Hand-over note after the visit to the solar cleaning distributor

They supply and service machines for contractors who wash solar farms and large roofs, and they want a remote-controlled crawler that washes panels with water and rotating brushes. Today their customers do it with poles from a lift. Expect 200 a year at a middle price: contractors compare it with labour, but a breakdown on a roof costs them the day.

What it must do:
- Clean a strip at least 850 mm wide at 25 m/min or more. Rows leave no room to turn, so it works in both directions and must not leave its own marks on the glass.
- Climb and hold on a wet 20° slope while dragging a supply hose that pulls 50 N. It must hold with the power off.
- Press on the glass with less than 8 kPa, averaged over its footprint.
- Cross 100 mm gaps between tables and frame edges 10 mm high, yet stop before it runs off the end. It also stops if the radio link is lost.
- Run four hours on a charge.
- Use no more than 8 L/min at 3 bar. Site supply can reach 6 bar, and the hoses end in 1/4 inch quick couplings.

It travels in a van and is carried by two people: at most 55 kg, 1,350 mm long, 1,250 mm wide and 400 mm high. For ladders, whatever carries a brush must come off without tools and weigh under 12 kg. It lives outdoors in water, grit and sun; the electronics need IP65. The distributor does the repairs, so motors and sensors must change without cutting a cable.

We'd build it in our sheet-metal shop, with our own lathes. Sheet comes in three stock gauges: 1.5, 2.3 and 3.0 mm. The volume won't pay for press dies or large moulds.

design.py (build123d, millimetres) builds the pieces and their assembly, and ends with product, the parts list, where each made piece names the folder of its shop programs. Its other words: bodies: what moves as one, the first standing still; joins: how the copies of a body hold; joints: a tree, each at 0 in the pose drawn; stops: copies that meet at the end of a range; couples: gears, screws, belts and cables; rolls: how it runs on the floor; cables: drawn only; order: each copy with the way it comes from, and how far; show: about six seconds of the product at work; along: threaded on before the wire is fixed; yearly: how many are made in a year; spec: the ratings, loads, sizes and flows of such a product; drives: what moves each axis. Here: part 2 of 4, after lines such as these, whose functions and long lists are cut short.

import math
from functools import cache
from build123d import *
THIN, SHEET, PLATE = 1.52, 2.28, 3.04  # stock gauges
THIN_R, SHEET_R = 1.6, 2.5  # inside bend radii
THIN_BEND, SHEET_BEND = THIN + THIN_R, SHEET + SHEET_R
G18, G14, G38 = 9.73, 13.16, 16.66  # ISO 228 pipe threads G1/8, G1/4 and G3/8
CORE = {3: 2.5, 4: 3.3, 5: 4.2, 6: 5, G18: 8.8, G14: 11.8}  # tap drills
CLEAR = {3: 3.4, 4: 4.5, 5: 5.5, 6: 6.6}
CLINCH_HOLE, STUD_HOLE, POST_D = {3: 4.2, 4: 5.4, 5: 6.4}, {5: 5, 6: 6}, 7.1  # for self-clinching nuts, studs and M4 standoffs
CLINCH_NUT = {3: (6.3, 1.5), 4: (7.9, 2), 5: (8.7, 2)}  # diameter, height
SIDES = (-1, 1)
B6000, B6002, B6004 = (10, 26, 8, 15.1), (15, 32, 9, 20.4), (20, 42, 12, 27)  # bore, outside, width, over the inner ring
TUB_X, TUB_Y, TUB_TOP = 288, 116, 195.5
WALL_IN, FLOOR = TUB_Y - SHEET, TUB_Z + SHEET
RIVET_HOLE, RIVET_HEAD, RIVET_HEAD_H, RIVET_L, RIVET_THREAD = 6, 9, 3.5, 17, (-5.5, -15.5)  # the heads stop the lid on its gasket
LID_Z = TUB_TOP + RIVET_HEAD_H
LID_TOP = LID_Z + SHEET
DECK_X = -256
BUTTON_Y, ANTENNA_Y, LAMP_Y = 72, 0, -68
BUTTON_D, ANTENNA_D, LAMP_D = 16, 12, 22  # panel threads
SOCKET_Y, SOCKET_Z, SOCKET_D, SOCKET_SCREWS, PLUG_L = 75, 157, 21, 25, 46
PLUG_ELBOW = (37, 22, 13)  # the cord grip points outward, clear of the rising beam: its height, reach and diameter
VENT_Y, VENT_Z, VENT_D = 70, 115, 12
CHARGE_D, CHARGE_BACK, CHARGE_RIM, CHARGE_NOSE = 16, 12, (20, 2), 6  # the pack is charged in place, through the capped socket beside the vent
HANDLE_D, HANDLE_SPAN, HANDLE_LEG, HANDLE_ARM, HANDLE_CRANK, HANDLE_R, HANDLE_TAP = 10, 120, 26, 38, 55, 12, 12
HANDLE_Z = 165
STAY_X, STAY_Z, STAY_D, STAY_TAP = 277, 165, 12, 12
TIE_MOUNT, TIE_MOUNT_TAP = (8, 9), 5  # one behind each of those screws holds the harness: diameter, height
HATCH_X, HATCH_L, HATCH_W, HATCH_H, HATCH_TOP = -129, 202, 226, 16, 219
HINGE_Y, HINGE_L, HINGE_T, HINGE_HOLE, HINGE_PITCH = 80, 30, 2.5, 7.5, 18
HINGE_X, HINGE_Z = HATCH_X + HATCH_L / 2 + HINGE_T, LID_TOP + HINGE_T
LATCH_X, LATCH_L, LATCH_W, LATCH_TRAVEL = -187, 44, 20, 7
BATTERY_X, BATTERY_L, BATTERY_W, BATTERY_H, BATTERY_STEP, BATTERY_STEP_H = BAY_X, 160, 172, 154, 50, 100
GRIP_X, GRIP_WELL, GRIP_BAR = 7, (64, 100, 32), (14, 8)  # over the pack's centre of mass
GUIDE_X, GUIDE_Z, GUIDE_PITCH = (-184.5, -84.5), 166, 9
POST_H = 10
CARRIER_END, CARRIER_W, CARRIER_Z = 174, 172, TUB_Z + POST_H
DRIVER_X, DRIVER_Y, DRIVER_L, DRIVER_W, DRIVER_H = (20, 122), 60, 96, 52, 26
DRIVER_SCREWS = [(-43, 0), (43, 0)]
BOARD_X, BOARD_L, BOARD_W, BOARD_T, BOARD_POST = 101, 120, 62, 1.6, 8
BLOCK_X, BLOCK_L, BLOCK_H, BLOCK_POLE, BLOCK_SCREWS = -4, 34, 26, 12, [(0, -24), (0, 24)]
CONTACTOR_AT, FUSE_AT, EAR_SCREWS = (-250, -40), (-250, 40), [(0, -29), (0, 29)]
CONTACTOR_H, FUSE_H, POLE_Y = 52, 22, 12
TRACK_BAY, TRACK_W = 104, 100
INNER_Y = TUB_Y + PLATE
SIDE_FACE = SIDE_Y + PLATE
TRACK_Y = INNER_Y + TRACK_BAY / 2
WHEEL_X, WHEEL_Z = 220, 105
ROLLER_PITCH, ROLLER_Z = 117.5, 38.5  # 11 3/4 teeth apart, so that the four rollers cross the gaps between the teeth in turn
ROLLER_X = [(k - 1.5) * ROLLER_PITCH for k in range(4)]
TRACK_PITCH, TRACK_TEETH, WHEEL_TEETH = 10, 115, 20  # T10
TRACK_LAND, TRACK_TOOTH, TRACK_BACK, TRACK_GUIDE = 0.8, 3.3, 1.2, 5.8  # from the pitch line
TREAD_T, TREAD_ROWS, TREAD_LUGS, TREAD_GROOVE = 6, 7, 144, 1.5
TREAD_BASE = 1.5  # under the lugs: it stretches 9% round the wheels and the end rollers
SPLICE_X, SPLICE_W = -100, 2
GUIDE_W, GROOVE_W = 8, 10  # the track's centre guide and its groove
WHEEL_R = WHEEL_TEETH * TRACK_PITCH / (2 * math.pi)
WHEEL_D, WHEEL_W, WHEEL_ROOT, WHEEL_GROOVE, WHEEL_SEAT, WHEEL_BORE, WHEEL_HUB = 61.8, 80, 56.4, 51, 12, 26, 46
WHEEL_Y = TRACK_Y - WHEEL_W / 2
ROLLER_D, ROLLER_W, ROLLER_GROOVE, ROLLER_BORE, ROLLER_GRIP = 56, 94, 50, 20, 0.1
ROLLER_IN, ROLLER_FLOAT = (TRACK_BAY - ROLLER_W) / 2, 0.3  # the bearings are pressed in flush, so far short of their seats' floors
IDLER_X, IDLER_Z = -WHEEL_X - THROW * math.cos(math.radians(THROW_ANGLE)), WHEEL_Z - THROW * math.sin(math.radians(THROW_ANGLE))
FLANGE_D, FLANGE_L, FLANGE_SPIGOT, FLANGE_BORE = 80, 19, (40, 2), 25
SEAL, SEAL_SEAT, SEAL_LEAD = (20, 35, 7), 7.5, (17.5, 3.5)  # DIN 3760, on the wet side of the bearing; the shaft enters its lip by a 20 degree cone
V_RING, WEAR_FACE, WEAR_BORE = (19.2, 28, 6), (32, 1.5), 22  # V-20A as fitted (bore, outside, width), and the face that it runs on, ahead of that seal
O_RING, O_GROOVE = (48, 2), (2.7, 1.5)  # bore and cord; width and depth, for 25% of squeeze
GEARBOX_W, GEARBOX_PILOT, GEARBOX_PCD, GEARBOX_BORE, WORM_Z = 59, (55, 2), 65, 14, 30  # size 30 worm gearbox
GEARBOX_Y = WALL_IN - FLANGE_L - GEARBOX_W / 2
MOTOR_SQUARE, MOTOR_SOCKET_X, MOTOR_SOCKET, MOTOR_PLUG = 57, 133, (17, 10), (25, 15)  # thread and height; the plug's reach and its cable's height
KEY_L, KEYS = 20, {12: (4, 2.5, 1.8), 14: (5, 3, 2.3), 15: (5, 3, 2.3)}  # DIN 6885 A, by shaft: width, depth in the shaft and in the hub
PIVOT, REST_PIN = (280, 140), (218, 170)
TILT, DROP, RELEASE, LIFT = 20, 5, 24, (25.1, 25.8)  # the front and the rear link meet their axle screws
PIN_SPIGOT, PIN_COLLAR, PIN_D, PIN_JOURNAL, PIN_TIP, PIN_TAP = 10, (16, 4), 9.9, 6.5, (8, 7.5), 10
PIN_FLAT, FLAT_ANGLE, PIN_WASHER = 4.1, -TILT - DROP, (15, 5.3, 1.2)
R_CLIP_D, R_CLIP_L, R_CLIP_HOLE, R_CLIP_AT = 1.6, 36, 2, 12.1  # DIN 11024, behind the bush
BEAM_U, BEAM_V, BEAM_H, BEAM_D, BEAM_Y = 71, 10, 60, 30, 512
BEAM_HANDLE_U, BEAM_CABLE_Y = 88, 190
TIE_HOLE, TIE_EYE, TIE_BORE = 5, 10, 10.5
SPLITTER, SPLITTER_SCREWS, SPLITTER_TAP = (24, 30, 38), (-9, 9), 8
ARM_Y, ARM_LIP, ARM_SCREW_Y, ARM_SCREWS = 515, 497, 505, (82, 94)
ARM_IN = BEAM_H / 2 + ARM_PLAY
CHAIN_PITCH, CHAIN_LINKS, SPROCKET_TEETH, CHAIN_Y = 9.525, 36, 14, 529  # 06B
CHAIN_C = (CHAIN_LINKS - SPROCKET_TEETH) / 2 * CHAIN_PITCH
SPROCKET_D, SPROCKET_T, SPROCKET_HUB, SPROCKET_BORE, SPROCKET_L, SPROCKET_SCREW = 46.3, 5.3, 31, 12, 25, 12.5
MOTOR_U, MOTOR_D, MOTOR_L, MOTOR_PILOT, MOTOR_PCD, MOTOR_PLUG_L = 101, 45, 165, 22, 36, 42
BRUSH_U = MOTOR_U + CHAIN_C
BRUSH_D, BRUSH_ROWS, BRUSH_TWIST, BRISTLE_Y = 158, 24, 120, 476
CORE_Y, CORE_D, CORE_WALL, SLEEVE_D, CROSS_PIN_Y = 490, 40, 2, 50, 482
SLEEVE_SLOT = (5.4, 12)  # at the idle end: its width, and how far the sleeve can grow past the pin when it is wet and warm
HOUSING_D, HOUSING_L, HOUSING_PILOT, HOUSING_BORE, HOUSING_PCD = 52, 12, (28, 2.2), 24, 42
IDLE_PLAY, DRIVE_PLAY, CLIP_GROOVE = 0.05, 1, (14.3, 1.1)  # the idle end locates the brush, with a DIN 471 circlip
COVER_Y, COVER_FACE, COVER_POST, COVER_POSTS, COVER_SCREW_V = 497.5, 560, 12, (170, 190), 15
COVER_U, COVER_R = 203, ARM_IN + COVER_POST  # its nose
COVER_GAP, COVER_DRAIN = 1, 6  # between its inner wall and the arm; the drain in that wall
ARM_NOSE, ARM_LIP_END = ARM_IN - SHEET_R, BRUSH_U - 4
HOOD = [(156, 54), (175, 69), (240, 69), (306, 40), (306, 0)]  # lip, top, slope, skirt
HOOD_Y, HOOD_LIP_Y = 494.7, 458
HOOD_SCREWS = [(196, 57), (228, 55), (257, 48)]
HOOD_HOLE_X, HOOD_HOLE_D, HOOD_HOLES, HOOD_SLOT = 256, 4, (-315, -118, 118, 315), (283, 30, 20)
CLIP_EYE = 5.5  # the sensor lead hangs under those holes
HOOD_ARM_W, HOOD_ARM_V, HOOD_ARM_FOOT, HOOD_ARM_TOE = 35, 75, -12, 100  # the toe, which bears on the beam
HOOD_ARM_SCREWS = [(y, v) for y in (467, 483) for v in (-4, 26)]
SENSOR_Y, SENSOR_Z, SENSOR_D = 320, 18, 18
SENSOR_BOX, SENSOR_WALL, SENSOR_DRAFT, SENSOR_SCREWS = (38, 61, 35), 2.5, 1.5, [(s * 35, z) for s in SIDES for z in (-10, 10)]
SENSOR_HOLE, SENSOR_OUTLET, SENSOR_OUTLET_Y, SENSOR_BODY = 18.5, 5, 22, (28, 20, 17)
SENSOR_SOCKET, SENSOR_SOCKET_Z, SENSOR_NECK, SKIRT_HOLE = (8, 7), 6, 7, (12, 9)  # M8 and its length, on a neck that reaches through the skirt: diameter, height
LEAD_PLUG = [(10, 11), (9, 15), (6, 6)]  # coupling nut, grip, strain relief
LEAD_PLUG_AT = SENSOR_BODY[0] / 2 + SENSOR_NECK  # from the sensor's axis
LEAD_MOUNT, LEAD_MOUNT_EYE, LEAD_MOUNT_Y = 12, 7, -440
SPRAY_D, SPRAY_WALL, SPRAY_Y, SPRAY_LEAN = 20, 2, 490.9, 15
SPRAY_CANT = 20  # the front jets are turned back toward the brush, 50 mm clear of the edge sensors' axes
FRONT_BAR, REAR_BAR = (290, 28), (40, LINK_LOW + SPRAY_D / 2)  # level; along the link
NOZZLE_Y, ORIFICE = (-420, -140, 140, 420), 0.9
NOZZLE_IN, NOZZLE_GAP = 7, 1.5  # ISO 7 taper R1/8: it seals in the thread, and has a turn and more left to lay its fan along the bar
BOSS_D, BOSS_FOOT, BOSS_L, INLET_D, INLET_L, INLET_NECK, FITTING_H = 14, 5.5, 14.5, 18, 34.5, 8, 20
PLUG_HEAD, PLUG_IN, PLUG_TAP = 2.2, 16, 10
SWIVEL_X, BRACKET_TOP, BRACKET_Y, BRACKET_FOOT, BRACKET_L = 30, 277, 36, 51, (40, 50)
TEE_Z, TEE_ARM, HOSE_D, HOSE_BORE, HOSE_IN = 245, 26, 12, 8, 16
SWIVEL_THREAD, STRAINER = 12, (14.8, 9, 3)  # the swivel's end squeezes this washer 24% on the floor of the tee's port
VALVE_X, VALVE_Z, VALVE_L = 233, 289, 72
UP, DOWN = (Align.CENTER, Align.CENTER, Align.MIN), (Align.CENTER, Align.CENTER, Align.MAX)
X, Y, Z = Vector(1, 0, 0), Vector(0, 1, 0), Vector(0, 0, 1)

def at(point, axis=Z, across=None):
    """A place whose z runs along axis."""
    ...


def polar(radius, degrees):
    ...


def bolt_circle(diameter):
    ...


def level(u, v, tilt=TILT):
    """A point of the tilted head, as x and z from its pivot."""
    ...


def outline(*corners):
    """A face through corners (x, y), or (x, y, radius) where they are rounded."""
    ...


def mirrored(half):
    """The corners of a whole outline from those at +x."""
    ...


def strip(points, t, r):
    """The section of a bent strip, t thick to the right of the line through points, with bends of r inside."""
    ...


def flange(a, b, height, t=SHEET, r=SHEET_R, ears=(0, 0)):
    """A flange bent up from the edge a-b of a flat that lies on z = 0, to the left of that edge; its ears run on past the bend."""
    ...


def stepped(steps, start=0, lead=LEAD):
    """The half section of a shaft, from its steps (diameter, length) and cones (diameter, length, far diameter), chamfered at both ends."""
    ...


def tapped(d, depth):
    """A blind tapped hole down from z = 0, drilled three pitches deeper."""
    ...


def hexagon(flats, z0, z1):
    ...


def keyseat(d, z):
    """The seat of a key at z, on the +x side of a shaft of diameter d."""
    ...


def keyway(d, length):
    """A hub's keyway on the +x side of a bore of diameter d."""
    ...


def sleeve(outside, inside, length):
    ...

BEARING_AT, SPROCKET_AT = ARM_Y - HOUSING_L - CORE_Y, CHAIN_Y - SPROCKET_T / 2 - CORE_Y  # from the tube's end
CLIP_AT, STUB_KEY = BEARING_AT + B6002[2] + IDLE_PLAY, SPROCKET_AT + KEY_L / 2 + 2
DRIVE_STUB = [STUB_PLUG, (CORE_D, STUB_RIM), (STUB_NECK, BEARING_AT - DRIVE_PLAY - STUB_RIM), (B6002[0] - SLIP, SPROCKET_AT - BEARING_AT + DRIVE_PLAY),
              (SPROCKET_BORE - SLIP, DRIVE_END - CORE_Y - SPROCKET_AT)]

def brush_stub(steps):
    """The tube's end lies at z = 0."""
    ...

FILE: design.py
def make_drive_stub():
    with BuildPart() as stub:
        add(brush_stub(DRIVE_STUB))
        add(keyseat(SPROCKET_BORE, STUB_KEY), mode=Mode.SUBTRACT)
    return stub.part


def make_cover_rim():
    """x along u, z outward from the cover's open side."""
    depth = COVER_FACE - THIN - COVER_Y
    with BuildPart() as rim:
        with BuildSketch():
            for radius, mode in ((COVER_R + THIN, Mode.ADD), (COVER_R, Mode.SUBTRACT)):
                with Locations((COVER_U, 0)):
                    Circle(radius, mode=mode)
                    Rectangle(COVER_U - BEAM_U, 2 * radius, align=(Align.MAX, Align.CENTER), mode=mode)
        extrude(amount=depth)
        chamfer(rim.edges().filter_by(Axis.Y).group_by(Axis.X)[0].group_by(Axis.Z)[-1], THIN_R)
        with Locations(*[at((u, 0, ARM_SCREW_Y - COVER_Y), Y) for u in COVER_POSTS]):
            Hole(CLEAR[4] / 2)
    return rim.part


def make_cover_face():
    """Lies on its outer face; its back wall is bent up."""
    radius, edge = COVER_R + THIN, BEAM_U + THIN_R
    with BuildPart() as face:
        with BuildSketch():
            with Locations((COVER_U, 0)):
                Circle(radius)
                Rectangle(COVER_U - edge, 2 * radius, align=(Align.MAX, Align.CENTER))
        extrude(amount=THIN)
        add(flange((edge, radius), (edge, -radius), COVER_FACE - COVER_Y, THIN, THIN_R))
        with Locations(*[at((BEAM_U, s * COVER_SCREW_V, COVER_FACE - ARM_SCREW_Y), X) for s in SIDES]):
            Cylinder(CLEAR[4] / 2, THIN, align=DOWN, mode=Mode.SUBTRACT)
    return face.part


def make_cover_wall():
    """Welded into the rim, level with the arm's web: the two shut the chain off from the brush. Either way up, a drain lies at its lowest point."""
    radius = COVER_R - 0.1
    with BuildPart() as wall:
        with BuildSketch():
            with Locations((COVER_U, 0)):
                Circle(radius)
                Rectangle(COVER_U - BEAM_U, 2 * radius, align=(Align.MAX, Align.CENTER))
                with Locations(*[polar(radius, s * (90 - TILT - DROP)) for s in SIDES]):
                    Circle(COVER_DRAIN / 2, mode=Mode.SUBTRACT)
            with Locations((BRUSH_U, 0)):
                Circle(ARM_NOSE + COVER_GAP, mode=Mode.SUBTRACT)
            for end, half in ((BRUSH_U, ARM_NOSE), (ARM_LIP_END + COVER_GAP, ARM_IN + SHEET)):
                Rectangle(end, 2 * (half + COVER_GAP), align=(Align.MIN, Align.CENTER), mode=Mode.SUBTRACT)
        extrude(amount=THIN)
    return wall.part


@cache
def make_right_hood_arm():
    """Flat in level x and z, its flanges inward: a foot behind the beam, and a slotted top. Its toe stands on the beam."""
    knee, tip = Vector(level(BEAM_U - SHEET, HOOD_ARM_V)), Vector(HOOD[1]) - Vector(1, THIN + 1)
    way = (tip - knee).normalized()
    top = [tuple(p + way.cross(Z) * SHEET_BEND)[:2] for p in (knee + way * 3.5, tip - way * 3)]
    low, high = BEAM_V + BEAM_H / 2, HOOD_ARM_V - 3.5
    foot = [level(BEAM_U + SHEET_R, v) for v in (low, high)]
    with BuildPart() as arm:
        toe = [(*level(90, 62), 6), (*level(90, low + 12), 8), level(HOOD_ARM_TOE, low + 3), level(HOOD_ARM_TOE, low)]
        extrude(outline(*foot, *top, (183, 65, 4), (239, 65, 8), (269, 52, 3), (264, 39, 3), (232, 47, 20), (181, 47, 20), *toe), amount=SHEET, dir=Z)
        add(flange(foot[1], foot[0], HOOD_ARM_W, ears=(0, low - HOOD_ARM_FOOT)))
        add(flange(top[1], top[0], HOOD_ARM_W))
        with Locations(*HOOD_SCREWS):
            Hole(CLINCH_HOLE[4] / 2)
        with Locations(*[at((*level(BEAM_U, v), HOOD_Y - y), (*level(1, 0), 0), Z) for y, v in HOOD_ARM_SCREWS]):
            Cylinder(CLEAR[4] / 2, SHEET, align=DOWN, mode=Mode.SUBTRACT)
        with Locations(at((knee + tip) / 2 + Z * (HOOD_ARM_W + SHEET_BEND) / 2, Z.cross(way), way)):
            Box(66, 7, SHEET, align=DOWN, mode=Mode.SUBTRACT)
    return arm.part


def make_left_hood_arm():
    with BuildPart() as arm:
        add(make_right_hood_arm())
        mirror(about=Plane.XY, mode=Mode.REPLACE)
    return arm.part


def on_slope(x, y):
    """A place on the hood's sloping facet, its x running down the slope."""
    (x0, z0), (x1, z1) = HOOD[2:4]
    return at((x, y, z0 + (z1 - z0) * (x - x0) / (x1 - x0)), (z0 - z1, 0, x1 - x0), (x1 - x0, 0, z1 - z0))


SKIRT_X = HOOD[-1][0]
SKIRT_NUTS = [(s * SENSOR_Y + y, SENSOR_Z + z) for s in SIDES for y, z in SENSOR_SCREWS]


def make_hood():
    (x0, z0), (x1, z1) = HOOD[:2]
    tangent = THIN_BEND * math.tan(math.atan2(z1 - z0, x1 - x0) / 2)
    with BuildPart() as hood:
        extrude(Plane.XZ * strip(HOOD, THIN, THIN_R), amount=HOOD_Y, both=True)
        with BuildSketch():  # the lip stops short of the arms
            for s in SIDES:
                with Locations((x1 + tangent, s * HOOD_Y)):
                    Rectangle(40, 2 * (HOOD_Y - HOOD_LIP_Y), align=(Align.MAX, Align.CENTER))
        extrude(amount=z1, mode=Mode.SUBTRACT)
        with Locations(on_slope(HOOD_SLOT[0], 0)):
            Box(*HOOD_SLOT[1:], 2 * THIN + 1, mode=Mode.SUBTRACT)
        with Locations(*[on_slope(HOOD_HOLE_X, y) for y in HOOD_HOLES]):
            Cylinder(HOOD_HOLE_D / 2, 2 * THIN + 1, mode=Mode.SUBTRACT)
        with BuildSketch(Plane.YZ.offset(SKIRT_X)):
            with Locations(*SKIRT_NUTS):
                Circle(CLINCH_HOLE[3] / 2)
            with Locations(*[(s * SENSOR_Y, SKIRT_HOLE[1]) for s in SIDES]):
                Circle(SKIRT_HOLE[0] / 2)
        extrude(amount=-THIN, mode=Mode.SUBTRACT)
    return hood.part


def make_hood_cap():
    with BuildPart() as cap:
        with BuildSketch():
            add(outline((*HOOD[1], 2), *[(*p, THIN_BEND) for p in HOOD[2:4]], (*HOOD[4], 2), (236, 26, 20), (177, 30, 8)))
            with Locations(*HOOD_SCREWS):
                Circle(CLEAR[4] / 2, mode=Mode.SUBTRACT)
            with Locations(FRONT_BAR):
                Circle(CLEAR[5] / 2 + 0.5, mode=Mode.SUBTRACT)
        extrude(amount=SHEET)
    return cap.part


SENSOR_SEAT = Pos(0, 0, -SENSOR_BOX[2] / 2) * Rot(0, -SENSOR_DRAFT, 0) * Pos(SENSOR_BOX[0] / 2, 0, 0)  # on the underside


def sensor_shell(inset):
    """The drafted box, or the room inside it; its open back lies on x = 0."""
    depth, width, height = SENSOR_BOX
    with BuildPart() as shell:
        with BuildSketch(Plane.YZ):
            Rectangle(width - 2 * inset, height - 2 * inset)
        extrude(amount=depth - inset, taper=SENSOR_DRAFT)
        fillet(shell.edges() - shell.edges().group_by(Axis.X)[0], 3.5 - inset)
    return shell.part


def sensor_moulding():
    with BuildPart() as moulding:
        add(sensor_shell(0))
        with BuildSketch(Plane.YZ):
            RectangleRounded(SENSOR_BOX[1] + 19, SENSOR_BOX[2] + 1, 3)
            with Locations(*SENSOR_SCREWS):
                Circle(CLEAR[3] / 2, mode=Mode.SUBTRACT)
        extrude(amount=SENSOR_WALL)
        add(sensor_shell(SENSOR_WALL), mode=Mode.SUBTRACT)
    return moulding.part


def make_sensor_housing():
    with BuildPart() as housing:
        add(sensor_moulding())
        with Locations(SENSOR_SEAT):
            Cylinder(SENSOR_HOLE / 2, 3 * SENSOR_WALL, mode=Mode.SUBTRACT)
            with Locations(*[(0, s * SENSOR_OUTLET_Y) for s in SIDES]):  # drains
                Cylinder(SENSOR_OUTLET / 2, 3 * SENSOR_WALL, mode=Mode.SUBTRACT)
    return housing.part


# Spray bars: along y, the inlet at +z and the nozzles at -z

def nozzle_ports(cant):
    """Places on the bar's axis whose z points along the jets."""
    return [Rot(0, cant, 0) * at((0, y, 0), -Z, Y) for y in NOZZLE_Y]


def water_tube(cant):
    with BuildPart() as tube:
        with Locations(at((0, 0, 0), Y)):
            Cylinder(SPRAY_D / 2, 2 * SPRAY_Y)
            Hole(SPRAY_D / 2 - SPRAY_WALL)
        with Locations(Location(), *nozzle_ports(cant)):
            Cylinder(BOSS_D / 2, SPRAY_D, align=UP, mode=Mode.SUBTRACT)
    return tube.part


def make_spray_tube():
    return water_tube(SPRAY_CANT)


def make_rinse_tube():
    return water_tube(0)


BAR_PLUG = [(SPRAY_D - 2 * SPRAY_WALL - 0.3, PLUG_IN), (SPRAY_D, PLUG_HEAD)]
NOZZLE_BOSS = [(BOSS_D - 0.15, BOSS_L)]
BAR_INLET = [(BOSS_D - 0.15, INLET_NECK), (INLET_D, INLET_L - INLET_NECK)]
INLET_TAP, BOSS_TAP = 10, 9


def make_bar_plug():
    with BuildPart() as plug:
        revolve(stepped(BAR_PLUG, -PLUG_IN), Axis.Z)
        with Locations((0, 0, PLUG_HEAD)):
            add(tapped(5, PLUG_TAP), mode=Mode.SUBTRACT)
    return plug.part


def water_port(steps, thread, depth, passage):
    with BuildPart() as port:
        revolve(stepped(steps, lead=0.3), Axis.Z)
        Hole(passage / 2)
        with Locations((0, 0, sum(length for _, length in steps))):
            add(tapped(thread, depth), mode=Mode.SUBTRACT)
    return port.part


def make_nozzle_boss():
    return water_port(NOZZLE_BOSS, G18, BOSS_TAP, CORE[G18])


def make_bar_inlet():
    return water_port(BAR_INLET, G14, INLET_TAP, HOSE_BORE)


# Bought: screws, nuts and bearings. A screw's head bears on z = 0.

def screw(d, length, head, key, socket):
    """head: its half section, from the seat up to the axis."""
    tip = 0.12 * min(d, 5)
    with BuildPart() as part:
        revolve(Plane.XZ * outline((0, -length), (d / 2 - tip, -length), (d / 2, tip - length), *head), Axis.Z)
        top = head[-1][1]
        add(hexagon(key, top - socket, top), mode=Mode.SUBTRACT)
    return part.part


@cache
def make_button_screw(d, length):
    r, h, key = {3: (2.85, 1.65, 2), 4: (3.8, 2.2, 2.5), 5: (4.75, 2.75, 3), 6: (5.25, 3.3, 4)}[d]
    return screw(d, length, [(d / 2, 0), (r, 0), (r, 0.15 * h), (0.9 * r, 0.42 * h), (0.7 * r, 0.78 * h), (0.6 * key, h), (0, h)], key, 0.55 * h)


@cache
def make_cap_screw(d, length):
    r, key = {4: (3.5, 3), 5: (4.25, 4), 6: (5, 5)}[d]
    return screw(d, length, [(d / 2, 0), (r, 0), (r, 0.9 * d), (0.9 * r, d), (0, d)], key, 0.55 * d)


def make_countersunk_screw(length):
    return screw(3, length, [(1.5, -1.86), (3.36, 0), (0, 0)], 2, 1.1)


def make_set_screw(length):
    return screw(5, length, [(2.5, 0), (0, 0)], 2.5, 2.5)


def make_hex_bolt(d, length, flats, height, rim=0):
    with BuildPart() as bolt:
        revolve(stepped([(d, length + 1)], -length, lead=0.6), Axis.Z)
        add(hexagon(flats, 0, height))
        if rim:
            revolve(Plane.XZ * outline((0, 0), (rim / 2, 0), (rim / 2, 1.1), (flats / 2 - 0.2, 2), (0, 2)), Axis.Z)
    return bolt.part


def make_wing_screw(length):
    with BuildPart() as part:
        Cone(5.5, 4.5, 6.5, align=UP)
        extrude(Plane.XZ * outline(*mirrored([(4, 1), (13, 6, 3), (13, 13, 3.5), (6, 13, 2.5), (3, 6)])), amount=1.2, both=True)
        revolve(stepped([(5, length + 1)], -length), Axis.Z)
    return part.part


@cache
def make_nut(d, flats, height, insert=0):
    with BuildPart() as nut:
        add(hexagon(flats, 0, height))
        if insert:
            Cylinder(0.45 * flats, height + insert, align=UP)
        Hole(d / 2)
    return nut.part


@cache
def make_clinch_nut(d):
    with BuildPart() as nut:
        Cylinder(CLINCH_NUT[d][0] / 2, CLINCH_NUT[d][1], align=UP)
        Cylinder(CLINCH_HOLE[d] / 2, 0.9, align=DOWN)
        Hole(d / 2)
    return nut.part


def make_clinch_stud(d, length):
    with BuildPart() as stud:
        Cylinder(STUD_HOLE[d] / 2, length, align=UP)
        chamfer(stud.edges().sort_by(Axis.Z)[-1], 0.6)
    return stud.part


def make_rivet_nut():
    """Closed at its end, so that no water follows the screw. The bulge that setting raises is left out"""
    with BuildPart() as nut:
        Cylinder(RIVET_HEAD / 2, RIVET_HEAD_H, align=UP)
        Cylinder(RIVET_HOLE / 2, RIVET_L, align=DOWN)
        Hole(4 / 2, -RIVET_THREAD[1])
        with Locations((0, 0, RIVET_THREAD[0])):
            Cylinder(4.7 / 2, RIVET_HEAD_H - RIVET_THREAD[0], align=UP, mode=Mode.SUBTRACT)
    return nut.part


def make_floor_post():
    with BuildPart() as post:
        Cylinder(POST_D / 2, POST_H, align=UP)
        add(hexagon(7.9, -0.3, 0))  # the head, pressed into the sheet
        with Locations((0, 0, POST_H)):
            Hole(4 / 2, POST_H - 2)
    return post.part


@cache
def make_inner_ring(size):
    inside, _, width, over = size
    with BuildPart() as ring:
        Cylinder(over / 2, width, align=UP)
        Hole(inside / 2)
        chamfer(ring.edges().filter_by(GeomType.CIRCLE).sort_by(SortBy.RADIUS)[:2], 0.3)
    return ring.part


@cache
def make_outer_ring(size):
    _, outside, width, over = size
    with BuildPart() as ring:
        revolve(stepped([(outside, width)], lead=0.3), Axis.Z)
        Hole(over / 2 + 0.05)
    return ring.part


def make_shaft_seal():
    """Its back lies on z = 0; the lip and its spring face +z, toward the water."""
    r, h, w = SEAL[0] / 2, (SEAL[1] - SEAL[0]) / 2, SEAL[2]
    ring = [(0.93, 0), (1, 0.1), (1, 0.9), (0.93, 1), (0.76, 1), (0.72, 0.95), (0.72, 0.28)]
    lip = [(0.3, 0.28), (0.25, 0.42), (0.36, 0.6), (0.36, 0.88), (0.23, 0.95), (0, 0.72), (0.205, 0.28), (0.22, 0)]
    with BuildPart() as seal:
        revolve(Plane.XZ * outline(*[(r + a * h, b * w) for a, b in ring], *[(r + a * w, b * w) for a, b in lip]), Axis.Z)
    return seal.part


def make_v_ring():
    """Stretched onto the shaft. Its lip wipes the face at z = 0, and flings grit off."""
    inside, outside, width = V_RING[0] / 2, V_RING[1] / 2, V_RING[2]
    section = [(inside, 2.3), (outside, 0), (outside + 0.4, 0.5), (inside + 2, 2.6), (outside, 3), (outside, width - 1), (outside - 1, width), (inside, width)]
    with BuildPart() as ring:
        revolve(Plane.XZ * outline(*section), Axis.Z)
    return ring.part


def make_o_ring():
    with BuildPart() as ring:
        Torus(sum(O_RING) / 2, O_RING[1] / 2)
    return ring.part


def make_key(width):
    with BuildPart() as key:
        with BuildSketch():
            SlotOverall(KEY_L, width)
        extrude(amount=width)
        chamfer(key.edges().group_by(Axis.Z)[0] + key.edges().group_by(Axis.Z)[-1], 0.3)
    return key.part


def make_circlip():
    inside = CLIP_GROOVE[0] / 2
    with BuildPart() as clip:
        with BuildSketch():
            with Locations((0, 0.4)):
                Circle(inside + 1.8)
            Rectangle(10, inside + 3.6, align=(Align.CENTER, Align.MAX))
            Circle(inside + 3.6, mode=Mode.INTERSECT)
            Circle(inside, mode=Mode.SUBTRACT)
            Rectangle(3.3, 2 * inside, align=(Align.CENTER, Align.MAX), mode=Mode.SUBTRACT)
            with Locations(*[(e * 3.35, -8.4) for e in SIDES]):
                Circle(1.7 / 2, mode=Mode.SUBTRACT)
        extrude(amount=1)
    return clip.part


def make_r_clip():
    """Its straight leg lies along x, through a head pin's tip on the z axis."""
    grip, loop, bend, y = (PIN_TIP[0] + R_CLIP_D) / 2 + 0.05, 2.4 * R_CLIP_D, 2 * R_CLIP_D, 3.2 * R_CLIP_D
    x = math.sqrt((grip + bend) ** 2 - y ** 2)
    back = -x - math.sqrt((bend + loop) ** 2 - (y - loop) ** 2)
    f, g, tip = loop / (loop + bend), grip / (grip + bend), R_CLIP_L + back - loop - R_CLIP_D / 2
    with BuildPart() as clip:
        with BuildLine() as wire:
            leg = Line((tip, 0), (back, 0))
            for end in ((back + f * (-x - back), loop + f * (y - loop)), (-g * x, g * y), (g * x, g * y), (x + 0.77 * bend, y - 0.64 * bend)):
                leg = TangentArc(leg @ 1, end, tangent=leg % 1)
        with BuildSketch(Plane((tip, 0, 0), z_dir=-X)):
            Circle(R_CLIP_D / 2)
        sweep(path=wire.line)
    return clip.part


def make_spring_pin():
    with BuildPart() as pin:
        revolve(stepped([(5, SLEEVE_D)], -SLEEVE_D / 2), Axis.Z)
        Hole(1.5)
        Box(0.6, 5, SLEEVE_D, align=(Align.CENTER, Align.MAX, Align.CENTER), mode=Mode.SUBTRACT)
    return pin.part


def make_grommet(hole, inside, t):
    """Slit, so that it goes round a cable that has its plugs."""
    lip = min(hole / 8, 2)
    with BuildPart() as grommet:
        revolve(stepped([(hole + lip, lip), (hole, t), (hole + 2 * lip, lip)], -t - lip, lead=0.45 * lip), Axis.Z)
        Hole(inside / 2)
        Box(hole, 0.2, hole, align=(Align.MIN, Align.CENTER, Align.CENTER), mode=Mode.SUBTRACT)
    return grommet.part


def make_lead_clip():
    """Its split barb stands on the hood's outside, z = 0; its open eye hangs under the sheet."""
    with BuildPart() as clip:
        Cone(HOOD_HOLE_D / 2 + 0.5, HOOD_HOLE_D / 2 - 0.5, 1.5, align=UP)
        Cylinder(HOOD_HOLE_D / 2, THIN, align=DOWN)
        Box(1.4, 6, 2 * THIN, mode=Mode.SUBTRACT)
        with Locations((0, 0, -THIN)):
            Cylinder(4.5, 1.2, align=DOWN)
        with Locations(at((0, 0, -CLIP_EYE), Y)):
            Cylinder(3, 4)
            Cylinder(1.8, 4, mode=Mode.SUBTRACT)
        with Locations((0, 0, -CLIP_EYE)):
            Box(2.4, 4, 3, align=DOWN, mode=Mode.SUBTRACT)
    return clip.part


def make_cable_tie():
    """Its foot stands on z = 0, its split barb under the sheet. The strap is drawn at one size for every bundle"""
    with BuildPart() as tie:
        with Locations((0, 0, -SHEET)):
            Cone(TIE_HOLE / 2 - 0.5, TIE_HOLE / 2 + 0.5, 2.5, align=DOWN)
        Cylinder(TIE_HOLE / 2, SHEET, align=DOWN)
        Box(1.6, 8, SHEET + 2.5, align=DOWN, mode=Mode.SUBTRACT)
        Cylinder(5, 1.2, align=UP)
        Box(6, 6, TIE_EYE, align=UP)
        with Locations(at((0, 0, TIE_EYE), Y)):
            Cylinder(TIE_BORE / 2 + 1.2, 4.8)
            Hole(TIE_BORE / 2)
    return tie.part


def make_lead_mount():
    """Stuck on z = 0; the two leads pass its eye along y, side by side."""
    with BuildPart() as mount:
        Box(LEAD_MOUNT, LEAD_MOUNT, 3, align=UP)
        with Locations(at((0, 0, LEAD_MOUNT_EYE), Y)):
            Cylinder(4.5, 2.5)
            Cylinder(3.5, 2.5, mode=Mode.SUBTRACT)
    return mount.part


def make_tie_mount():
    d, height = TIE_MOUNT
    with BuildPart() as mount:
        revolve(stepped([TIE_MOUNT]), Axis.Z)
        Cylinder(3 / 2, TIE_MOUNT_TAP, align=UP, mode=Mode.SUBTRACT)
        with Locations((0, 0, height - 2.3)):
            Box(4, d, 1.6, mode=Mode.SUBTRACT)  # for the tie
    return mount.part


# Bought: tracks, brushes and drives

TRACK_WHEELS = [(ROLLER_X[-1], ROLLER_Z, ROLLER_D / 2 + TRACK_TOOTH), (WHEEL_X, WHEEL_Z, WHEEL_R), (IDLER_X, IDLER_Z, WHEEL_R), (ROLLER_X[0], ROLLER_Z, ROLLER_D / 2 + TRACK_TOOTH)]


@cache
def track_runs():
    """For each wheel, anticlockwise: centre, pitch radius, the angles at which the track meets and leaves it, and the straight that follows."""
    leaves, straights = [], []
    for (x0, z0, r0), (x1, z1, r1) in zip(TRACK_WHEELS, TRACK_WHEELS[1:] + TRACK_WHEELS[:1]):
        span = math.hypot(x1 - x0, z1 - z0)
        leaves.append(math.atan2(z1 - z0, x1 - x0) - math.acos((r0 - r1) / span))
        straights.append(math.sqrt(span ** 2 - (r0 - r1) ** 2))
    return [(x, z, r, leaves[k - 1], leaves[k - 1] + (leaves[k] - leaves[k - 1]) % math.tau, straights[k]) for k, (x, z, r) in enumerate(TRACK_WHEELS)]


def track_point(turn, h):
    """The point that lies the fraction turn round the pitch line, and h outside it."""
    s = turn % 1 * sum(r * (off - on) + straight for _, _, r, on, off, straight in track_runs())
    for x, z, r, on, off, straight in track_runs():
        angle, past = min(on + s / r, off), max(s - r * (off - on), 0)
        if past <= straight + 1e-6:
            return x + (r + h) * math.cos(angle) - past * math.sin(angle), z + (r + h) * math.sin(angle) + past * math.cos(angle)
        s = past - straight


def track_loop(h):
    """The face inside the smooth line h outside the pitch line."""
    arcs = [[(x + (r + h) * math.cos(a), z + (r + h) * math.sin(a)) for a in (on, (on + off) / 2, off)] for x, z, r, on, off, _ in track_runs()]
    with BuildSketch() as loop:
        with BuildLine():
            for arc, after in zip(arcs, arcs[1:] + arcs[:1]):
                ThreePointArc(*arc)
                Line(arc[-1], after[0])
        make_face()
    return loop.sketch


def mesh_way(x, z):
    """The way from the axis of the wheel at (x, z) to a tooth of the track that lies in it."""
    teeth = [track_point(k / TRACK_TEETH, 0) for k in range(TRACK_TEETH)]
    px, pz = max(teeth, key=lambda p: p[0] * x)
    return Vector(px - x, 0, pz - z).normalized()


def make_track_belt():
    tooth = [(-0.265, -TRACK_LAND), (-0.175, -TRACK_TOOTH), (0.175, -TRACK_TOOTH), (0.265, -TRACK_LAND)]
    with BuildPart() as belt:
        with BuildSketch():
            add(track_loop(TRACK_BACK))
            Polygon(*[track_point((k + along) / TRACK_TEETH, h) for k in range(TRACK_TEETH) for along, h in tooth], align=None, mode=Mode.SUBTRACT)
        extrude(amount=TRACK_W / 2, both=True)
        with BuildSketch():  # centre guide
            add(track_loop(0))
            add(track_loop(-TRACK_GUIDE), mode=Mode.SUBTRACT)
        extrude(amount=GUIDE_W / 2, both=True)
    return belt.part


def make_track_tread():
    """Rough-top rubber: staggered rows of separate lugs on a thin base. The base is spliced by a skived, vulcanised lap; the seam runs through the lugs only."""
    root, top, row = TRACK_BACK + TREAD_BASE, TRACK_BACK + TREAD_T, (TRACK_W + TREAD_GROOVE) / TREAD_ROWS
    lug = [(0.17, root), (0.24, top), (0.76, top), (0.83, root)]
    back, floor = track_loop(TRACK_BACK).wire(), track_loop(root - 0.2).wire()
    upper_run = WHEEL_Z + WHEEL_R + (IDLER_Z - WHEEL_Z) * (SPLICE_X - WHEEL_X) / (IDLER_X - WHEEL_X)
    with BuildPart() as tread:
        bands = []
        for j in range(TREAD_ROWS):
            rim = Wire.make_polygon([track_point((k + along + j % 2 / 2) / TREAD_LUGS, h) for k in range(TREAD_LUGS) for along, h in lug])
            edge = j * row - TRACK_W / 2
            bands += [Solid.extrude(Pos(0, 0, edge) * Face(floor, [back]), -Z * TREAD_GROOVE)] * (j > 0)
            bands.append(Solid.extrude(Pos(0, 0, edge) * Face(rim, [back]), Z * (row - TREAD_GROOVE)))
        add(bands[0].fuse(*bands[1:], glue=True))
        with Locations((SPLICE_X, upper_run + root + 0.2)):
            Box(SPLICE_W, TREAD_T, TRACK_W, align=(Align.CENTER, Align.MIN, Align.CENTER), mode=Mode.SUBTRACT)
    return tread.part


def make_brush_sleeve():
    """Nylon bristles in spiral rows on a plastic sleeve. The pin at the drive end locates it; the other lies in an open slot."""
    width, growth = SLEEVE_SLOT
    step = 360 / BRUSH_ROWS
    row = [(SLEEVE_D / 2 + 4, 0), (BRUSH_D / 2, 0.2), (BRUSH_D / 2, 0.8)]
    star = outline(*[polar(r, (k + a) * step) for k in range(BRUSH_ROWS) for r, a in row]).face()
    with BuildPart() as brush:
        add(Solid.extrude_linear_with_rotation(Pos(0, 0, -BRISTLE_Y) * star, (0, 0, -BRISTLE_Y), (0, 0, 2 * BRISTLE_Y), BRUSH_TWIST))
        Cylinder(SLEEVE_D / 2, 2 * CORE_Y)
        Cylinder(CORE_D / 2 + 0.1, 2 * CORE_Y, mode=Mode.SUBTRACT)
        with Locations(at((0, 0, CROSS_PIN_Y), X)):
            Cylinder(5 / 2, SLEEVE_D + 2, mode=Mode.SUBTRACT)
        with BuildSketch(Plane.YZ):
            SlotCenterPoint((0, -CORE_Y), (0, growth - CROSS_PIN_Y), width)
        extrude(amount=SLEEVE_D / 2 + 1, both=True, mode=Mode.SUBTRACT)
    return brush.part


TRACK_MOTOR_END = -185  # of the brake, from the output's axis

MOTOR_SOCKET_AT = at((MOTOR_SOCKET_X - WHEEL_X, WORM_Z + MOTOR_SQUARE / 2, 0), Y)  # on top, where a hand reaches it


def make_track_gearmotor():
    """Worm gearbox with its output along z; motor and brake run toward -x."""
    with BuildPart() as unit:
        extrude(outline((-40, -40, 6), (40, -40, 6), (40, 40, 6), (34, 55, 6), (-40, 55)), amount=GEARBOX_W / 2, both=True)
        Cylinder(GEARBOX_PILOT[0] / 2, GEARBOX_W + 2 * GEARBOX_PILOT[1])
        Hole(25.2 / 2)
        Cylinder(32.2 / 2, 20.1, mode=Mode.SUBTRACT)
        with Locations(*[at((x, y, s * GEARBOX_W / 2), s * Z) for x, y in bolt_circle(GEARBOX_PCD) for s in SIDES]):
            Cylinder(6 / 2, 12, align=DOWN, mode=Mode.SUBTRACT)
        worm = Plane(origin=(-40, WORM_Z, 0), x_dir=Y, z_dir=-X)
        with BuildSketch(worm):
            Circle(22)
        extrude(amount=8)
        with BuildSketch(worm.offset(8)) as motor:
            Rectangle(MOTOR_SQUARE, MOTOR_SQUARE)
            chamfer(motor.vertices(), 6)
        extrude(amount=102)
        with BuildSketch(worm.offset(110)):
            Circle(26)
        extrude(amount=-TRACK_MOTOR_END - 150)
        with Locations(MOTOR_SOCKET_AT):
            Cylinder(MOTOR_SOCKET[0] / 2, MOTOR_SOCKET[1], align=UP)
    return unit.part


def make_gearmotor_output():
    length = GEARBOX_W + 2 * GEARBOX_PILOT[1]
    with BuildPart() as hollow:
        Cylinder(25 / 2, length)
        Cylinder(32 / 2, 20)  # the worm wheel's hub
        Hole(GEARBOX_BORE / 2)
        add(keyway(GEARBOX_BORE, length), mode=Mode.SUBTRACT)
    return hollow.part


def make_brush_gearmotor():
    """Its flange lies on z = 0, and its socket is at the far end."""
    with BuildPart() as unit:
        revolve(stepped([MOTOR_SOCKET, (MOTOR_D - 1, MOTOR_L - 50), (MOTOR_D, 50), (MOTOR_PILOT, 3)], -MOTOR_L - MOTOR_SOCKET[1]), Axis.Z)
        Cylinder(15 / 2 + 0.05, 30, mode=Mode.SUBTRACT)
        with Locations(*bolt_circle(MOTOR_PCD)):
            Cylinder(4 / 2, 10, align=DOWN, mode=Mode.SUBTRACT)
    return unit.part


def make_brush_motor_shaft():
    with BuildPart() as shaft:
        revolve(stepped([(15, SPROCKET_AT + CORE_Y - ARM_Y + 14.9), DRIVE_STUB[-1]], -14.9), Axis.Z)
        add(keyseat(SPROCKET_BORE, STUB_KEY + CORE_Y - ARM_Y))
    return shaft.part


SPROCKET_R = CHAIN_PITCH / 2 / math.sin(math.pi / SPROCKET_TEETH)


def make_sprocket():
    """A tooth gap and the keyway lie on +x."""
    with BuildPart() as sprocket:
        with BuildSketch():
            Circle(SPROCKET_D / 2)
            with PolarLocations(SPROCKET_R, SPROCKET_TEETH):
                Circle(3.25, mode=Mode.SUBTRACT)
                Polygon((-1.6, -2.8), (3, -5.1), (3, 5.1), (-1.6, 2.8), align=None, mode=Mode.SUBTRACT)
        extrude(amount=SPROCKET_T / 2, both=True)
        Cylinder(SPROCKET_HUB / 2, SPROCKET_L - SPROCKET_T / 2, align=UP)
        Hole(SPROCKET_BORE / 2)
        add(keyway(SPROCKET_BORE, SPROCKET_L), mode=Mode.SUBTRACT)
        with Locations(at((0, 0, SPROCKET_SCREW), X)):
            Cylinder(5 / 2, SPROCKET_HUB, align=UP, mode=Mode.SUBTRACT)
    return sprocket.part


def make_chain():
    """Round the sprockets at the origin and at x = CHAIN_C."""
    run, step = CHAIN_C / CHAIN_PITCH, 360 / SPROCKET_TEETH
    half = [Vector(k * CHAIN_PITCH, SPROCKET_R) if k < run else Vector(CHAIN_C, 0) + Vector(polar(SPROCKET_R, 90 - (k - run) * step)) for k in range(CHAIN_LINKS // 2)]
    pins = half + [Vector(CHAIN_C, 0) - p for p in half]
    links = [Location((p + q) / 2, (0, 0, math.degrees(math.atan2(q.Y - p.Y, q.X - p.X)))) for p, q in zip(pins, pins[1:] + pins[:1])]
    with BuildPart() as chain:
        for places, inside, t in ((links[::2], 2.86, 1.3), (links[1::2], 4.3, 1.05)):
            with BuildSketch(Plane.XY.offset(inside), Plane.XY.offset(-inside - t)):
                with Locations(*places):
                    SlotCenterToCenter(CHAIN_PITCH, 8.26)
            extrude(amount=t)
        with Locations(*pins):
            Cylinder(6.35 / 2, 5.72)
            Cylinder(3.28 / 2, 13.5)
    return chain.part


# Bought: electrics

def make_battery():
    with BuildPart() as battery:
        with BuildSketch():
            RectangleRounded(BATTERY_L, BATTERY_W, 8)
        extrude(amount=BATTERY_H)
        chamfer(battery.edges().group_by(Axis.Z)[0], 2)
        with Locations((-BATTERY_L / 2, 0, BATTERY_STEP_H)):
            Box(2 * BATTERY_STEP, BATTERY_W, BATTERY_H, align=UP, mode=Mode.SUBTRACT)
        with Locations((BATTERY_STEP / 2 - BATTERY_L / 2, 0, BATTERY_STEP_H)):
            with Locations((0, 52)):
                Box(26, 26, 18, align=UP)  # XT90 plug in its socket
        with Locations((GRIP_X, 0, BATTERY_H)):
            Box(*GRIP_WELL, align=DOWN, mode=Mode.SUBTRACT)
            Box(GRIP_BAR[0], GRIP_WELL[1], GRIP_BAR[1], align=DOWN)
    return battery.part


def boxed_unit(foot, box, holes):
    """A box on a 3 mm foot with screw holes."""
    with BuildPart() as unit:
        Box(*foot, 3, align=UP)
        Box(*box, align=UP)
        with Locations(*holes):
            Hole(CLEAR[4] / 2)
    return unit.part


def make_motor_driver():
    with BuildPart() as driver:
        add(boxed_unit((DRIVER_L, DRIVER_W), (DRIVER_L - 20, DRIVER_W, DRIVER_H), DRIVER_SCREWS))
        with Locations((0, 6, DRIVER_H)):
            with GridLocations(8, 1, 9, 1):
                Box(4, DRIVER_W - 12, 5, align=DOWN, mode=Mode.SUBTRACT)  # fins
        with Locations((0, 4 - DRIVER_W / 2, DRIVER_H)):
            with GridLocations(7.5, 1, 9, 1):
                Hole(2, 3)  # terminal screws
    return driver.part


def make_distribution_block():
    with BuildPart() as block:
        add(boxed_unit((BLOCK_L, 58), (BLOCK_L, 38, BLOCK_H), BLOCK_SCREWS))
        with Locations((0, 0, BLOCK_H)):
            with GridLocations(1, 8, 1, 4):
                Box(11, 3.8, 6, align=UP)  # a blade fuse for each driver
    return block.part


def studded_unit(width, height):
    with BuildPart() as unit:
        add(boxed_unit((width, 68), (width, 48, height - 8), EAR_SCREWS))
        with Locations(*[(0, s * POLE_Y) for s in SIDES]):
            Cylinder(4.5, height, align=UP)
    return unit.part


def make_contactor():
    return studded_unit(40, CONTACTOR_H)


def make_fuse_holder():
    return studded_unit(24, FUSE_H)


def make_receiver():
    with BuildPart() as receiver:
        Box(24, 44, 14, align=UP)
        fillet(receiver.edges().filter_by(Axis.Z), 2)
    return receiver.part


def make_lamp():
    with BuildPart() as lamp:
        revolve(Plane.XZ * outline((0, -28), (9, -28), (9, -12), (LAMP_D / 2, -12), (LAMP_D / 2, 0), (17, 0), (17, 4), (16, 4), (16, 24, 15), (0, 24)), Axis.Z)
    return lamp.part


def make_antenna():
    with BuildPart() as antenna:
        revolve(Plane.XZ * outline((0, -12), (ANTENNA_D / 2, -12), (ANTENNA_D / 2, 0), (22.5, 0), (22.5, 15, 3), (0, 15)), Axis.Z)
    return antenna.part


def make_button_body():
    with BuildPart() as body:
        revolve(stepped([(BUTTON_D - 2, 15), (BUTTON_D, 15), (18, 2)], -30, lead=0.8), Axis.Z)
        with Locations((0, 0, 2)):
            Hole(6.1, 5)
    return body.part


def make_button_cap():
    with BuildPart() as cap:
        revolve(stepped([(12, 2.8)], -0.5, lead=0.3), Axis.Z)
    return cap.part


def make_vent():
    with BuildPart() as vent:
        revolve(stepped([(VENT_D, 9), (18, 7)], -9), Axis.Z)
        with Locations((0, 0, 7)):
            Hole(5, 1)
    return vent.part


def make_charge_socket():
    with BuildPart() as socket:
        revolve(stepped([(CHARGE_D, CHARGE_BACK), CHARGE_RIM, (CHARGE_D, CHARGE_NOSE)], -CHARGE_BACK), Axis.Z)
        with Locations(*[(e * 3, 0, CHARGE_RIM[1] + CHARGE_NOSE) for e in SIDES]):
            Hole(2.5 / 2, 10)  # its two contacts
    return socket.part


def make_charge_cap():
    height = CHARGE_NOSE + 2.5
    with BuildPart() as cap:
        revolve(stepped([(CHARGE_RIM[0], height)]), Axis.Z)
        Cylinder(CHARGE_D / 2, CHARGE_NOSE + 0.5, align=UP, mode=Mode.SUBTRACT)
        with Locations((0, 0, height)):
            Hole(6, 0.7)
    return cap.part


def make_socket():
    with BuildPart() as socket:
        with BuildSketch():
            RectangleRounded(32, 32, 3)
            with GridLocations(SOCKET_SCREWS, SOCKET_SCREWS, 2, 2):
                Circle(CLEAR[3] / 2, mode=Mode.SUBTRACT)
        extrude(amount=3)
        revolve(stepped([(SOCKET_D - 0.5, 12), (SOCKET_D, 10)], -10), Axis.Z)
    return socket.part


def make_plug():
    """Its cable leaves the tail along +x."""
    height, reach, grip = PLUG_ELBOW
    with BuildPart() as plug:
        revolve(stepped([(26, 14), (21, 12), (16, PLUG_L - 29)], 3, lead=1), Axis.Z)
        with Locations(at((0, 0, height), X)):
            Cylinder(grip / 2, reach, align=UP)
        Cylinder(SOCKET_D / 2, 12.5, align=UP, mode=Mode.SUBTRACT)
        with Locations((0, 0, 10)):
            with PolarLocations(13.5, 10):
                Box(2.4, 3, 14, mode=Mode.SUBTRACT)  # finger flutes
    return plug.part


def make_motor_plug():
    """Angled: its cable leaves along +y."""
    (thread, height), (reach, rise) = MOTOR_SOCKET, MOTOR_PLUG
    with BuildPart() as plug:
        revolve(stepped([(22, height), (19, rise - height + 6)], 1, lead=1), Axis.Z)
        with Locations(at((0, 0, rise), Y)):
            Cylinder(5.5, reach, align=UP)
        Cylinder(thread / 2, height + 0.5, align=UP, mode=Mode.SUBTRACT)
    return plug.part


def make_brush_motor_plug():
    thread, height = MOTOR_SOCKET
    with BuildPart() as plug:
        revolve(stepped([(22, height + 4), (19, 16), (13, MOTOR_PLUG_L - height - 21)], 1, lead=1), Axis.Z)
        Cylinder(thread / 2, height + 0.5, align=UP, mode=Mode.SUBTRACT)
    return plug.part


def make_lead_plug():
    with BuildPart() as plug:
        revolve(stepped(LEAD_PLUG), Axis.Z)
        Cylinder(SENSOR_SOCKET[0] / 2, SENSOR_SOCKET[1] + 0.5, align=UP, mode=Mode.SUBTRACT)
    return plug.part


def make_cable_splitter():
    """A potted junction in the loom: one round cable goes in at its back, and the branches leave its sides, each to a plug."""
    with BuildPart() as splitter:
        Box(*SPLITTER, align=UP)
        fillet(splitter.edges().filter_by(Axis.Z), 2)
        with Locations(*[(0, y) for y in SPLITTER_SCREWS]):
            Cylinder(4 / 2, SPLITTER_TAP, align=UP, mode=Mode.SUBTRACT)
    return splitter.part


SENSOR_SOCKET_AT = at((-LEAD_PLUG_AT, 0, SENSOR_SOCKET_Z), -X)  # where its thread begins


def make_edge_sensor():
    with BuildPart() as sensor:
        Box(*SENSOR_BODY, align=UP)
        Cylinder(SENSOR_D / 2, 10, align=DOWN)
        with Locations(SENSOR_SOCKET_AT):
            Cylinder(SENSOR_SOCKET[0] / 2, SENSOR_SOCKET[1], align=UP)
            Cylinder(LEAD_PLUG[0][0] / 2, SENSOR_NECK, align=DOWN)
    return sensor.part


# Bought: hatch fittings and water fittings

def hinge_leaf(knuckles):
    """The pin runs along y; the leaf lies along +x, under z = 0."""
    with BuildPart() as leaf:
        with Locations((HINGE_T + 0.2, 0)):
            Box(9, HINGE_L, HINGE_T, align=(Align.MIN, Align.CENTER, Align.MAX))
        for y in knuckles:
            with Locations((0, y)):
                Cylinder(HINGE_T, HINGE_L / 3 - 0.2, rotation=(90, 0, 0))
                Box(HINGE_T + 0.2, HINGE_L / 3 - 0.2, HINGE_T, align=(Align.MIN, Align.CENTER, Align.MAX))
        with Locations(*[(HINGE_HOLE, s * HINGE_PITCH / 2) for s in SIDES]):
            CounterSinkHole(CLEAR[3] / 2, 3.46, counter_sink_angle=90)
    return leaf.part


def make_fixed_leaf():
    with BuildPart() as leaf:
        add(hinge_leaf([-HINGE_L / 3, HINGE_L / 3]))
        Cylinder(1.25, HINGE_L - 1, rotation=(90, 0, 0))
    return leaf.part


def make_moving_leaf():
    with BuildPart() as leaf:
        add(hinge_leaf([0]))
        Cylinder(1.28, HINGE_L, rotation=(90, 0, 0), mode=Mode.SUBTRACT)
    return leaf.part


LATCH_BOLT = LID_Z - HATCH_TOP - 0.2  # top of the bolt, under the lid's edge


def make_latch_body():
    with BuildPart() as body:
        Box(LATCH_L + 6, LATCH_W + 6, 3, align=UP)
        chamfer(body.edges().group_by(Axis.Z)[-1], 1)
        Box(LATCH_L, LATCH_W, 6, align=DOWN)
        with Locations((-9, 0)):
            Box(26, LATCH_W - 2, 6.5 - LATCH_BOLT, align=DOWN)
        barbs = outline(*mirrored([(LATCH_W / 2, -5.5), (LATCH_W / 2 + 0.7, -THIN - 0.05)]))
        extrude(Plane.YZ.offset(8) * barbs, amount=8)
        with Locations((-1.5, 0, 0.5)):
            Box(33, 16.2, 3, align=UP, mode=Mode.SUBTRACT)  # the slider's well
        with Locations((-5.5, 0, 0.5)):
            Box(13, 10.2, 4.6 - LATCH_BOLT, align=DOWN, mode=Mode.SUBTRACT)
        with Locations((-16, 0, LATCH_BOLT + 0.1)):
            Box(14, 10.2, 4.2, align=DOWN, mode=Mode.SUBTRACT)
    return body.part


def make_latch_slider():
    with BuildPart() as slider:
        bolt = outline((-35, LATCH_BOLT), (-35, LATCH_BOLT - 0.5), (-30, LATCH_BOLT - 4), (-6, LATCH_BOLT - 4), (-6, 1), (-12, 1), (-12, LATCH_BOLT))
        extrude(Plane.XZ * bolt, amount=5, both=True)
        with Locations((-5, 0, 0.6)):
            Box(26, 16, 2.4, align=UP)
        with Locations((5, 0, 0.6)):
            Box(6, 16, 4.5, align=UP)  # finger rib
    return slider.part


def make_swivel_body():
    with BuildPart() as body:
        add(hexagon(24, 0, 34))
        Cylinder(G38 / 2, SWIVEL_THREAD, align=DOWN)
        Hole(HOSE_BORE / 2)
        with Locations((0, 0, 34)):
            Hole(14.06 / 2, 20)
    return body.part


def make_swivel_spindle():
    with BuildPart() as spindle:
        revolve(stepped([(14, 20), (17, 6), (12, 9), (9.5, 4), (12, 5), (11, 9)], 14.05), Axis.Z)  # 1/4 inch quick plug
        with Locations(spindle.faces().sort_by(Axis.Z)[-1].center()):
            Hole(7 / 2)
    return spindle.part


def make_inlet_strainer():
    """A rubber washer across which lies a 0.3 mm stainless gauze; the gauze is left out"""
    return sleeve(*STRAINER)


def make_tee():
    """Its outlets lie along x."""
    top = BRACKET_TOP - SHEET - TEE_Z
    with BuildPart() as tee:
        add(hexagon(22, top - 14, top))
        revolve(stepped([(21, top)], -11, lead=3), Axis.Z)
        Cylinder(8, 2 * TEE_ARM, rotation=(0, 90, 0))
        with Locations(*[at((0, 0, 0), e * X) for e in SIDES]):
            add(hexagon(17, TEE_ARM - 10, TEE_ARM - 1))
        Cylinder(HOSE_BORE / 2, 2 * TEE_ARM, rotation=(0, 90, 0), mode=Mode.SUBTRACT)
        Cylinder(HOSE_BORE / 2 - 0.25, top, align=UP, mode=Mode.SUBTRACT)
        with Locations((0, 0, top)):
            Cylinder(G38 / 2, SWIVEL_THREAD, align=DOWN, mode=Mode.SUBTRACT)
        with Locations(*[at((e * TEE_ARM, 0, 0), e * X) for e in SIDES]):
            Cylinder(HOSE_D / 2, HOSE_IN, align=DOWN, mode=Mode.SUBTRACT)
    return tee.part


def make_valve_hose():
    """From the tee's outlet at the origin to the valve."""
    run, rise = VALVE_X - VALVE_L / 2 - SWIVEL_X - TEE_ARM, VALVE_Z - TEE_Z
    with BuildPart() as hose:
        with BuildLine(Plane.XZ) as path:
            FilletPolyline((-HOSE_IN, 0), (18, 0), (run - 18, rise), (run + HOSE_IN, rise), radius=80)
        with BuildSketch(Plane.YZ.offset(-HOSE_IN)):
            Circle(HOSE_D / 2)
            Circle(HOSE_BORE / 2, mode=Mode.SUBTRACT)
        sweep(path=path.wire())
    return hose.part


def make_valve_body():
    """The water runs along x, the plug along z."""
    with BuildPart() as body:
        Cylinder(9.5, VALVE_L - 16, rotation=(0, 90, 0))
        Cylinder(8, VALVE_L, rotation=(0, 90, 0))
        Cylinder(11, 22)
        with Locations((-13, -11), (13, -11)):
            Cylinder(4, 10)
            Hole(1.6)
        Cylinder(7 / 2, VALVE_L, rotation=(0, 90, 0), mode=Mode.SUBTRACT)
        with Locations(*[at((e * VALVE_L / 2, 0, 0), e * X) for e in SIDES]):
            Cylinder(HOSE_D / 2, HOSE_IN, align=DOWN, mode=Mode.SUBTRACT)
        with Locations((0, 0, 11)):
            Cylinder(14.06 / 2, 18, align=DOWN, mode=Mode.SUBTRACT)
    return body.part


def make_valve_knob():
    with BuildPart() as knob:
        revolve(stepped([(14, 18), (22, 4)], -6.95), Axis.Z)
        with Locations((0, 0, 15)):
            Box(20, 4, 4, align=UP)
        Cylinder(7 / 2, 20, rotation=(0, 90, 0), mode=Mode.SUBTRACT)
    return knob.part


def make_hose_fitting():
    with BuildPart() as fitting:
        revolve(stepped([(G14, 7), (15, FITTING_H)], -7), Axis.Z)
        add([hexagon(17, 0, 5), hexagon(17, 8, FITTING_H - 2)])
        Hole(HOSE_BORE / 2)
        with Locations((0, 0, FITTING_H)):
            Hole(HOSE_D / 2, HOSE_IN)
    return fitting.part


def make_nozzle():
    with BuildPart() as nozzle:
        revolve(stepped([(G18, NOZZLE_IN + NOZZLE_GAP), (10, 11)], -NOZZLE_IN - NOZZLE_GAP), Axis.Z)
        add(hexagon(11, 0, 6))
        Hole(ORIFICE / 2)
        with Locations((0, 0, 7)):
            Cylinder(5 / 2, 7 + NOZZLE_IN + NOZZLE_GAP, align=DOWN, mode=Mode.SUBTRACT)
        extrude(Plane.XZ * outline((0, 8.5), (1.2, 11), (-1.2, 11)), amount=5, both=True, mode=Mode.SUBTRACT)  # the fan's slit
    return nozzle.part


# Where the copies stand. Track units: left, then right. Heads: front, then rear.

def across(y, *points, way=1, turn=None):
    """Places at (x, z) on both sides, y out from the middle, their z pointing outward (or inward: way = -1)."""
    return [at((x, s * y, z), way * s * Y, turn) for s in SIDES for x, z in points]


def upright(*ys):
    """Places of flat plates that stand in x and z, their inner faces ys out from the middle."""
    return [Pos(0, y + PLATE if s > 0 else -y) * Rot(90, 0, 0) for s in SIDES for y in ys]


def on(frames, *places):
    return [frame * place for frame in frames for place in places]


def lifted(frames, *heights):
    return on(frames, *[Pos(0, 0, z) for z in heights])


def pattern(frames, points, z=0, way=1):
    return on(frames, *[at((x, y, z), way * Z) for x, y in points])


def behind(screws, stack):
    """The places of the nuts that these screws reach through so much metal."""
    return on(screws, at((0, 0, -stack), -Z))


LID, FLOOR_TOP, CARRIER_TOP = [Pos(0, 0, LID_TOP)], [Pos(0, 0, CARRIER_Z)], [Pos(0, 0, CARRIER_Z + SHEET)]
HATCH = [Pos(HATCH_X, 0, HATCH_TOP)]
DECK = {name: [Pos(DECK_X, y, LID_TOP)] for name, y in (("button", BUTTON_Y), ("antenna", ANTENNA_Y), ("lamp", LAMP_Y))}
UNDER = at((0, 0, -SHEET), -Z)
SOCKETS = [at((e * TUB_X, s * SOCKET_Y, SOCKET_Z), e * X, s * Y) for e, s in ((-1, -1), (-1, 1), (1, 1))]  # front motor, front sensors, rear head
VENTS, CHARGE_PORT = [[at((-TUB_X, s * VENT_Y, VENT_Z), -X)] for s in SIDES]
DRIVERS = [at((x, s * DRIVER_Y, CARRIER_Z + SHEET), Z, s * X) for x in DRIVER_X for s in SIDES]
POWER_UNITS = pattern(FLOOR_TOP, [CONTACTOR_AT, FUSE_AT])
BOARD = [Pos(BOARD_X, 0, CARRIER_Z + BOARD_POST)]
FIXED_LEAVES = [Pos(HINGE_X, s * HINGE_Y, HINGE_Z) for s in SIDES]
MOVING_LEAVES = [at((HINGE_X, s * HINGE_Y, HINGE_Z), X, Z) for s in SIDES]
LEAF_SCREWS = [(HINGE_HOLE, s * HINGE_PITCH / 2) for s in SIDES]
SIDE_HANDLES = [at((0, s * TUB_Y, HANDLE_Z), s * Y, -s * X) for s in SIDES]
HANDLE_FEET = [(e * HANDLE_SPAN / 2, 0) for e in SIDES]
GUIDES = [at((x, s * WALL_IN, GUIDE_Z), Z, -s * X) for s in SIDES for x in GUIDE_X]
SWIVEL, VALVE = [Pos(SWIVEL_X, 0, BRACKET_TOP)], [at((VALVE_X, 0, VALVE_Z), -Y)]

DRIVE, IDLER, TENSIONER = (WHEEL_X, WHEEL_Z), (IDLER_X, IDLER_Z), (-WHEEL_X, WHEEL_Z)
DRIVES, IDLERS = across(0, DRIVE, turn=mesh_way(*DRIVE)), across(0, IDLER, turn=mesh_way(*IDLER))
THROW_WAY = (-WHEEL_X - IDLER_X, 0, WHEEL_Z - IDLER_Z)
AXLE_ENDS = [at((x, s * y, WHEEL_Z), s * Y) for s in SIDES for x, y in ((-WHEEL_X, SIDE_FACE + SHEET), (WHEEL_X, SIDE_FACE))]
TRACK_MOTORS = [at((WHEEL_X, s * GEARBOX_Y, WHEEL_Z), -Y) for s in SIDES]
ROLLERS = across(INNER_Y, *[(x, ROLLER_Z) for x in ROLLER_X])
ROLLER_BEARINGS = on(ROLLERS, at((0, 0, ROLLER_IN + B6000[2]), -Z), Pos(0, 0, TRACK_BAY - ROLLER_IN - B6000[2]))
IDLER_BEARINGS = on(IDLERS, at((0, 0, WHEEL_Y + WHEEL_SEAT), -Z), Pos(0, 0, WHEEL_Y + WHEEL_W - WHEEL_SEAT))
WHEEL_BEARINGS = lifted(DRIVES, WHEEL_Y + WHEEL_W - WHEEL_SEAT)
FLANGES = across(WALL_IN, DRIVE)
FLANGE_BEARINGS = lifted(FLANGES, FLANGE_SPIGOT[1] - SEAL_SEAT - B6002[2])
STAYS = [(e * STAY_X, STAY_Z) for e in SIDES]
FLAT_X, FLAT_Z = polar(1, FLAT_ANGLE)
PINS = [at((e * x, s * SIDE_FACE, z), s * Y, (e * FLAT_X, 0, FLAT_Z)) for s in SIDES for e in SIDES for x, z in (PIVOT, REST_PIN)]
PIVOT_PINS = PINS[::2]
TRACKS = [Pos(0, s * TRACK_Y) * Rot(90, 0, 0) for s in SIDES]

LEVELS = [Rot(0, 0, turn) * Pos(PIVOT[0], 0, PIVOT[1]) for turn in (180, 0)]
HEADS = on(LEVELS, Rot(0, TILT, 0))
BEAMS = on(HEADS, Pos(BEAM_U, 0, BEAM_V))
BEAM_HANDLES = on(HEADS, at((BEAM_HANDLE_U, 0, BEAM_V + BEAM_H / 2), Z, Y))
MOTORS = on(HEADS, at((MOTOR_U, 0, BEAM_V), Y))
BRUSHES = on(HEADS, at((BRUSH_U, 0, BEAM_V), Y))
MOTOR_SHAFTS, BRUSH_SHAFTS = on(MOTORS, Rot(0, 0, 90)), on(BRUSHES, Rot(0, 0, 90))  # in mesh with the chain
BRUSH_ENDS = on(BRUSHES, Rot(180, 0, 0), Location())  # idle end, drive end
HOUSINGS = lifted(BRUSH_ENDS, ARM_Y - HOUSING_L)
BRUSH_BEARINGS = on(HOUSINGS, at((0, 0, B6002[2]), -Z))
SPROCKETS = lifted([p for pair in zip(MOTOR_SHAFTS, BRUSH_SHAFTS) for p in pair], CHAIN_Y)
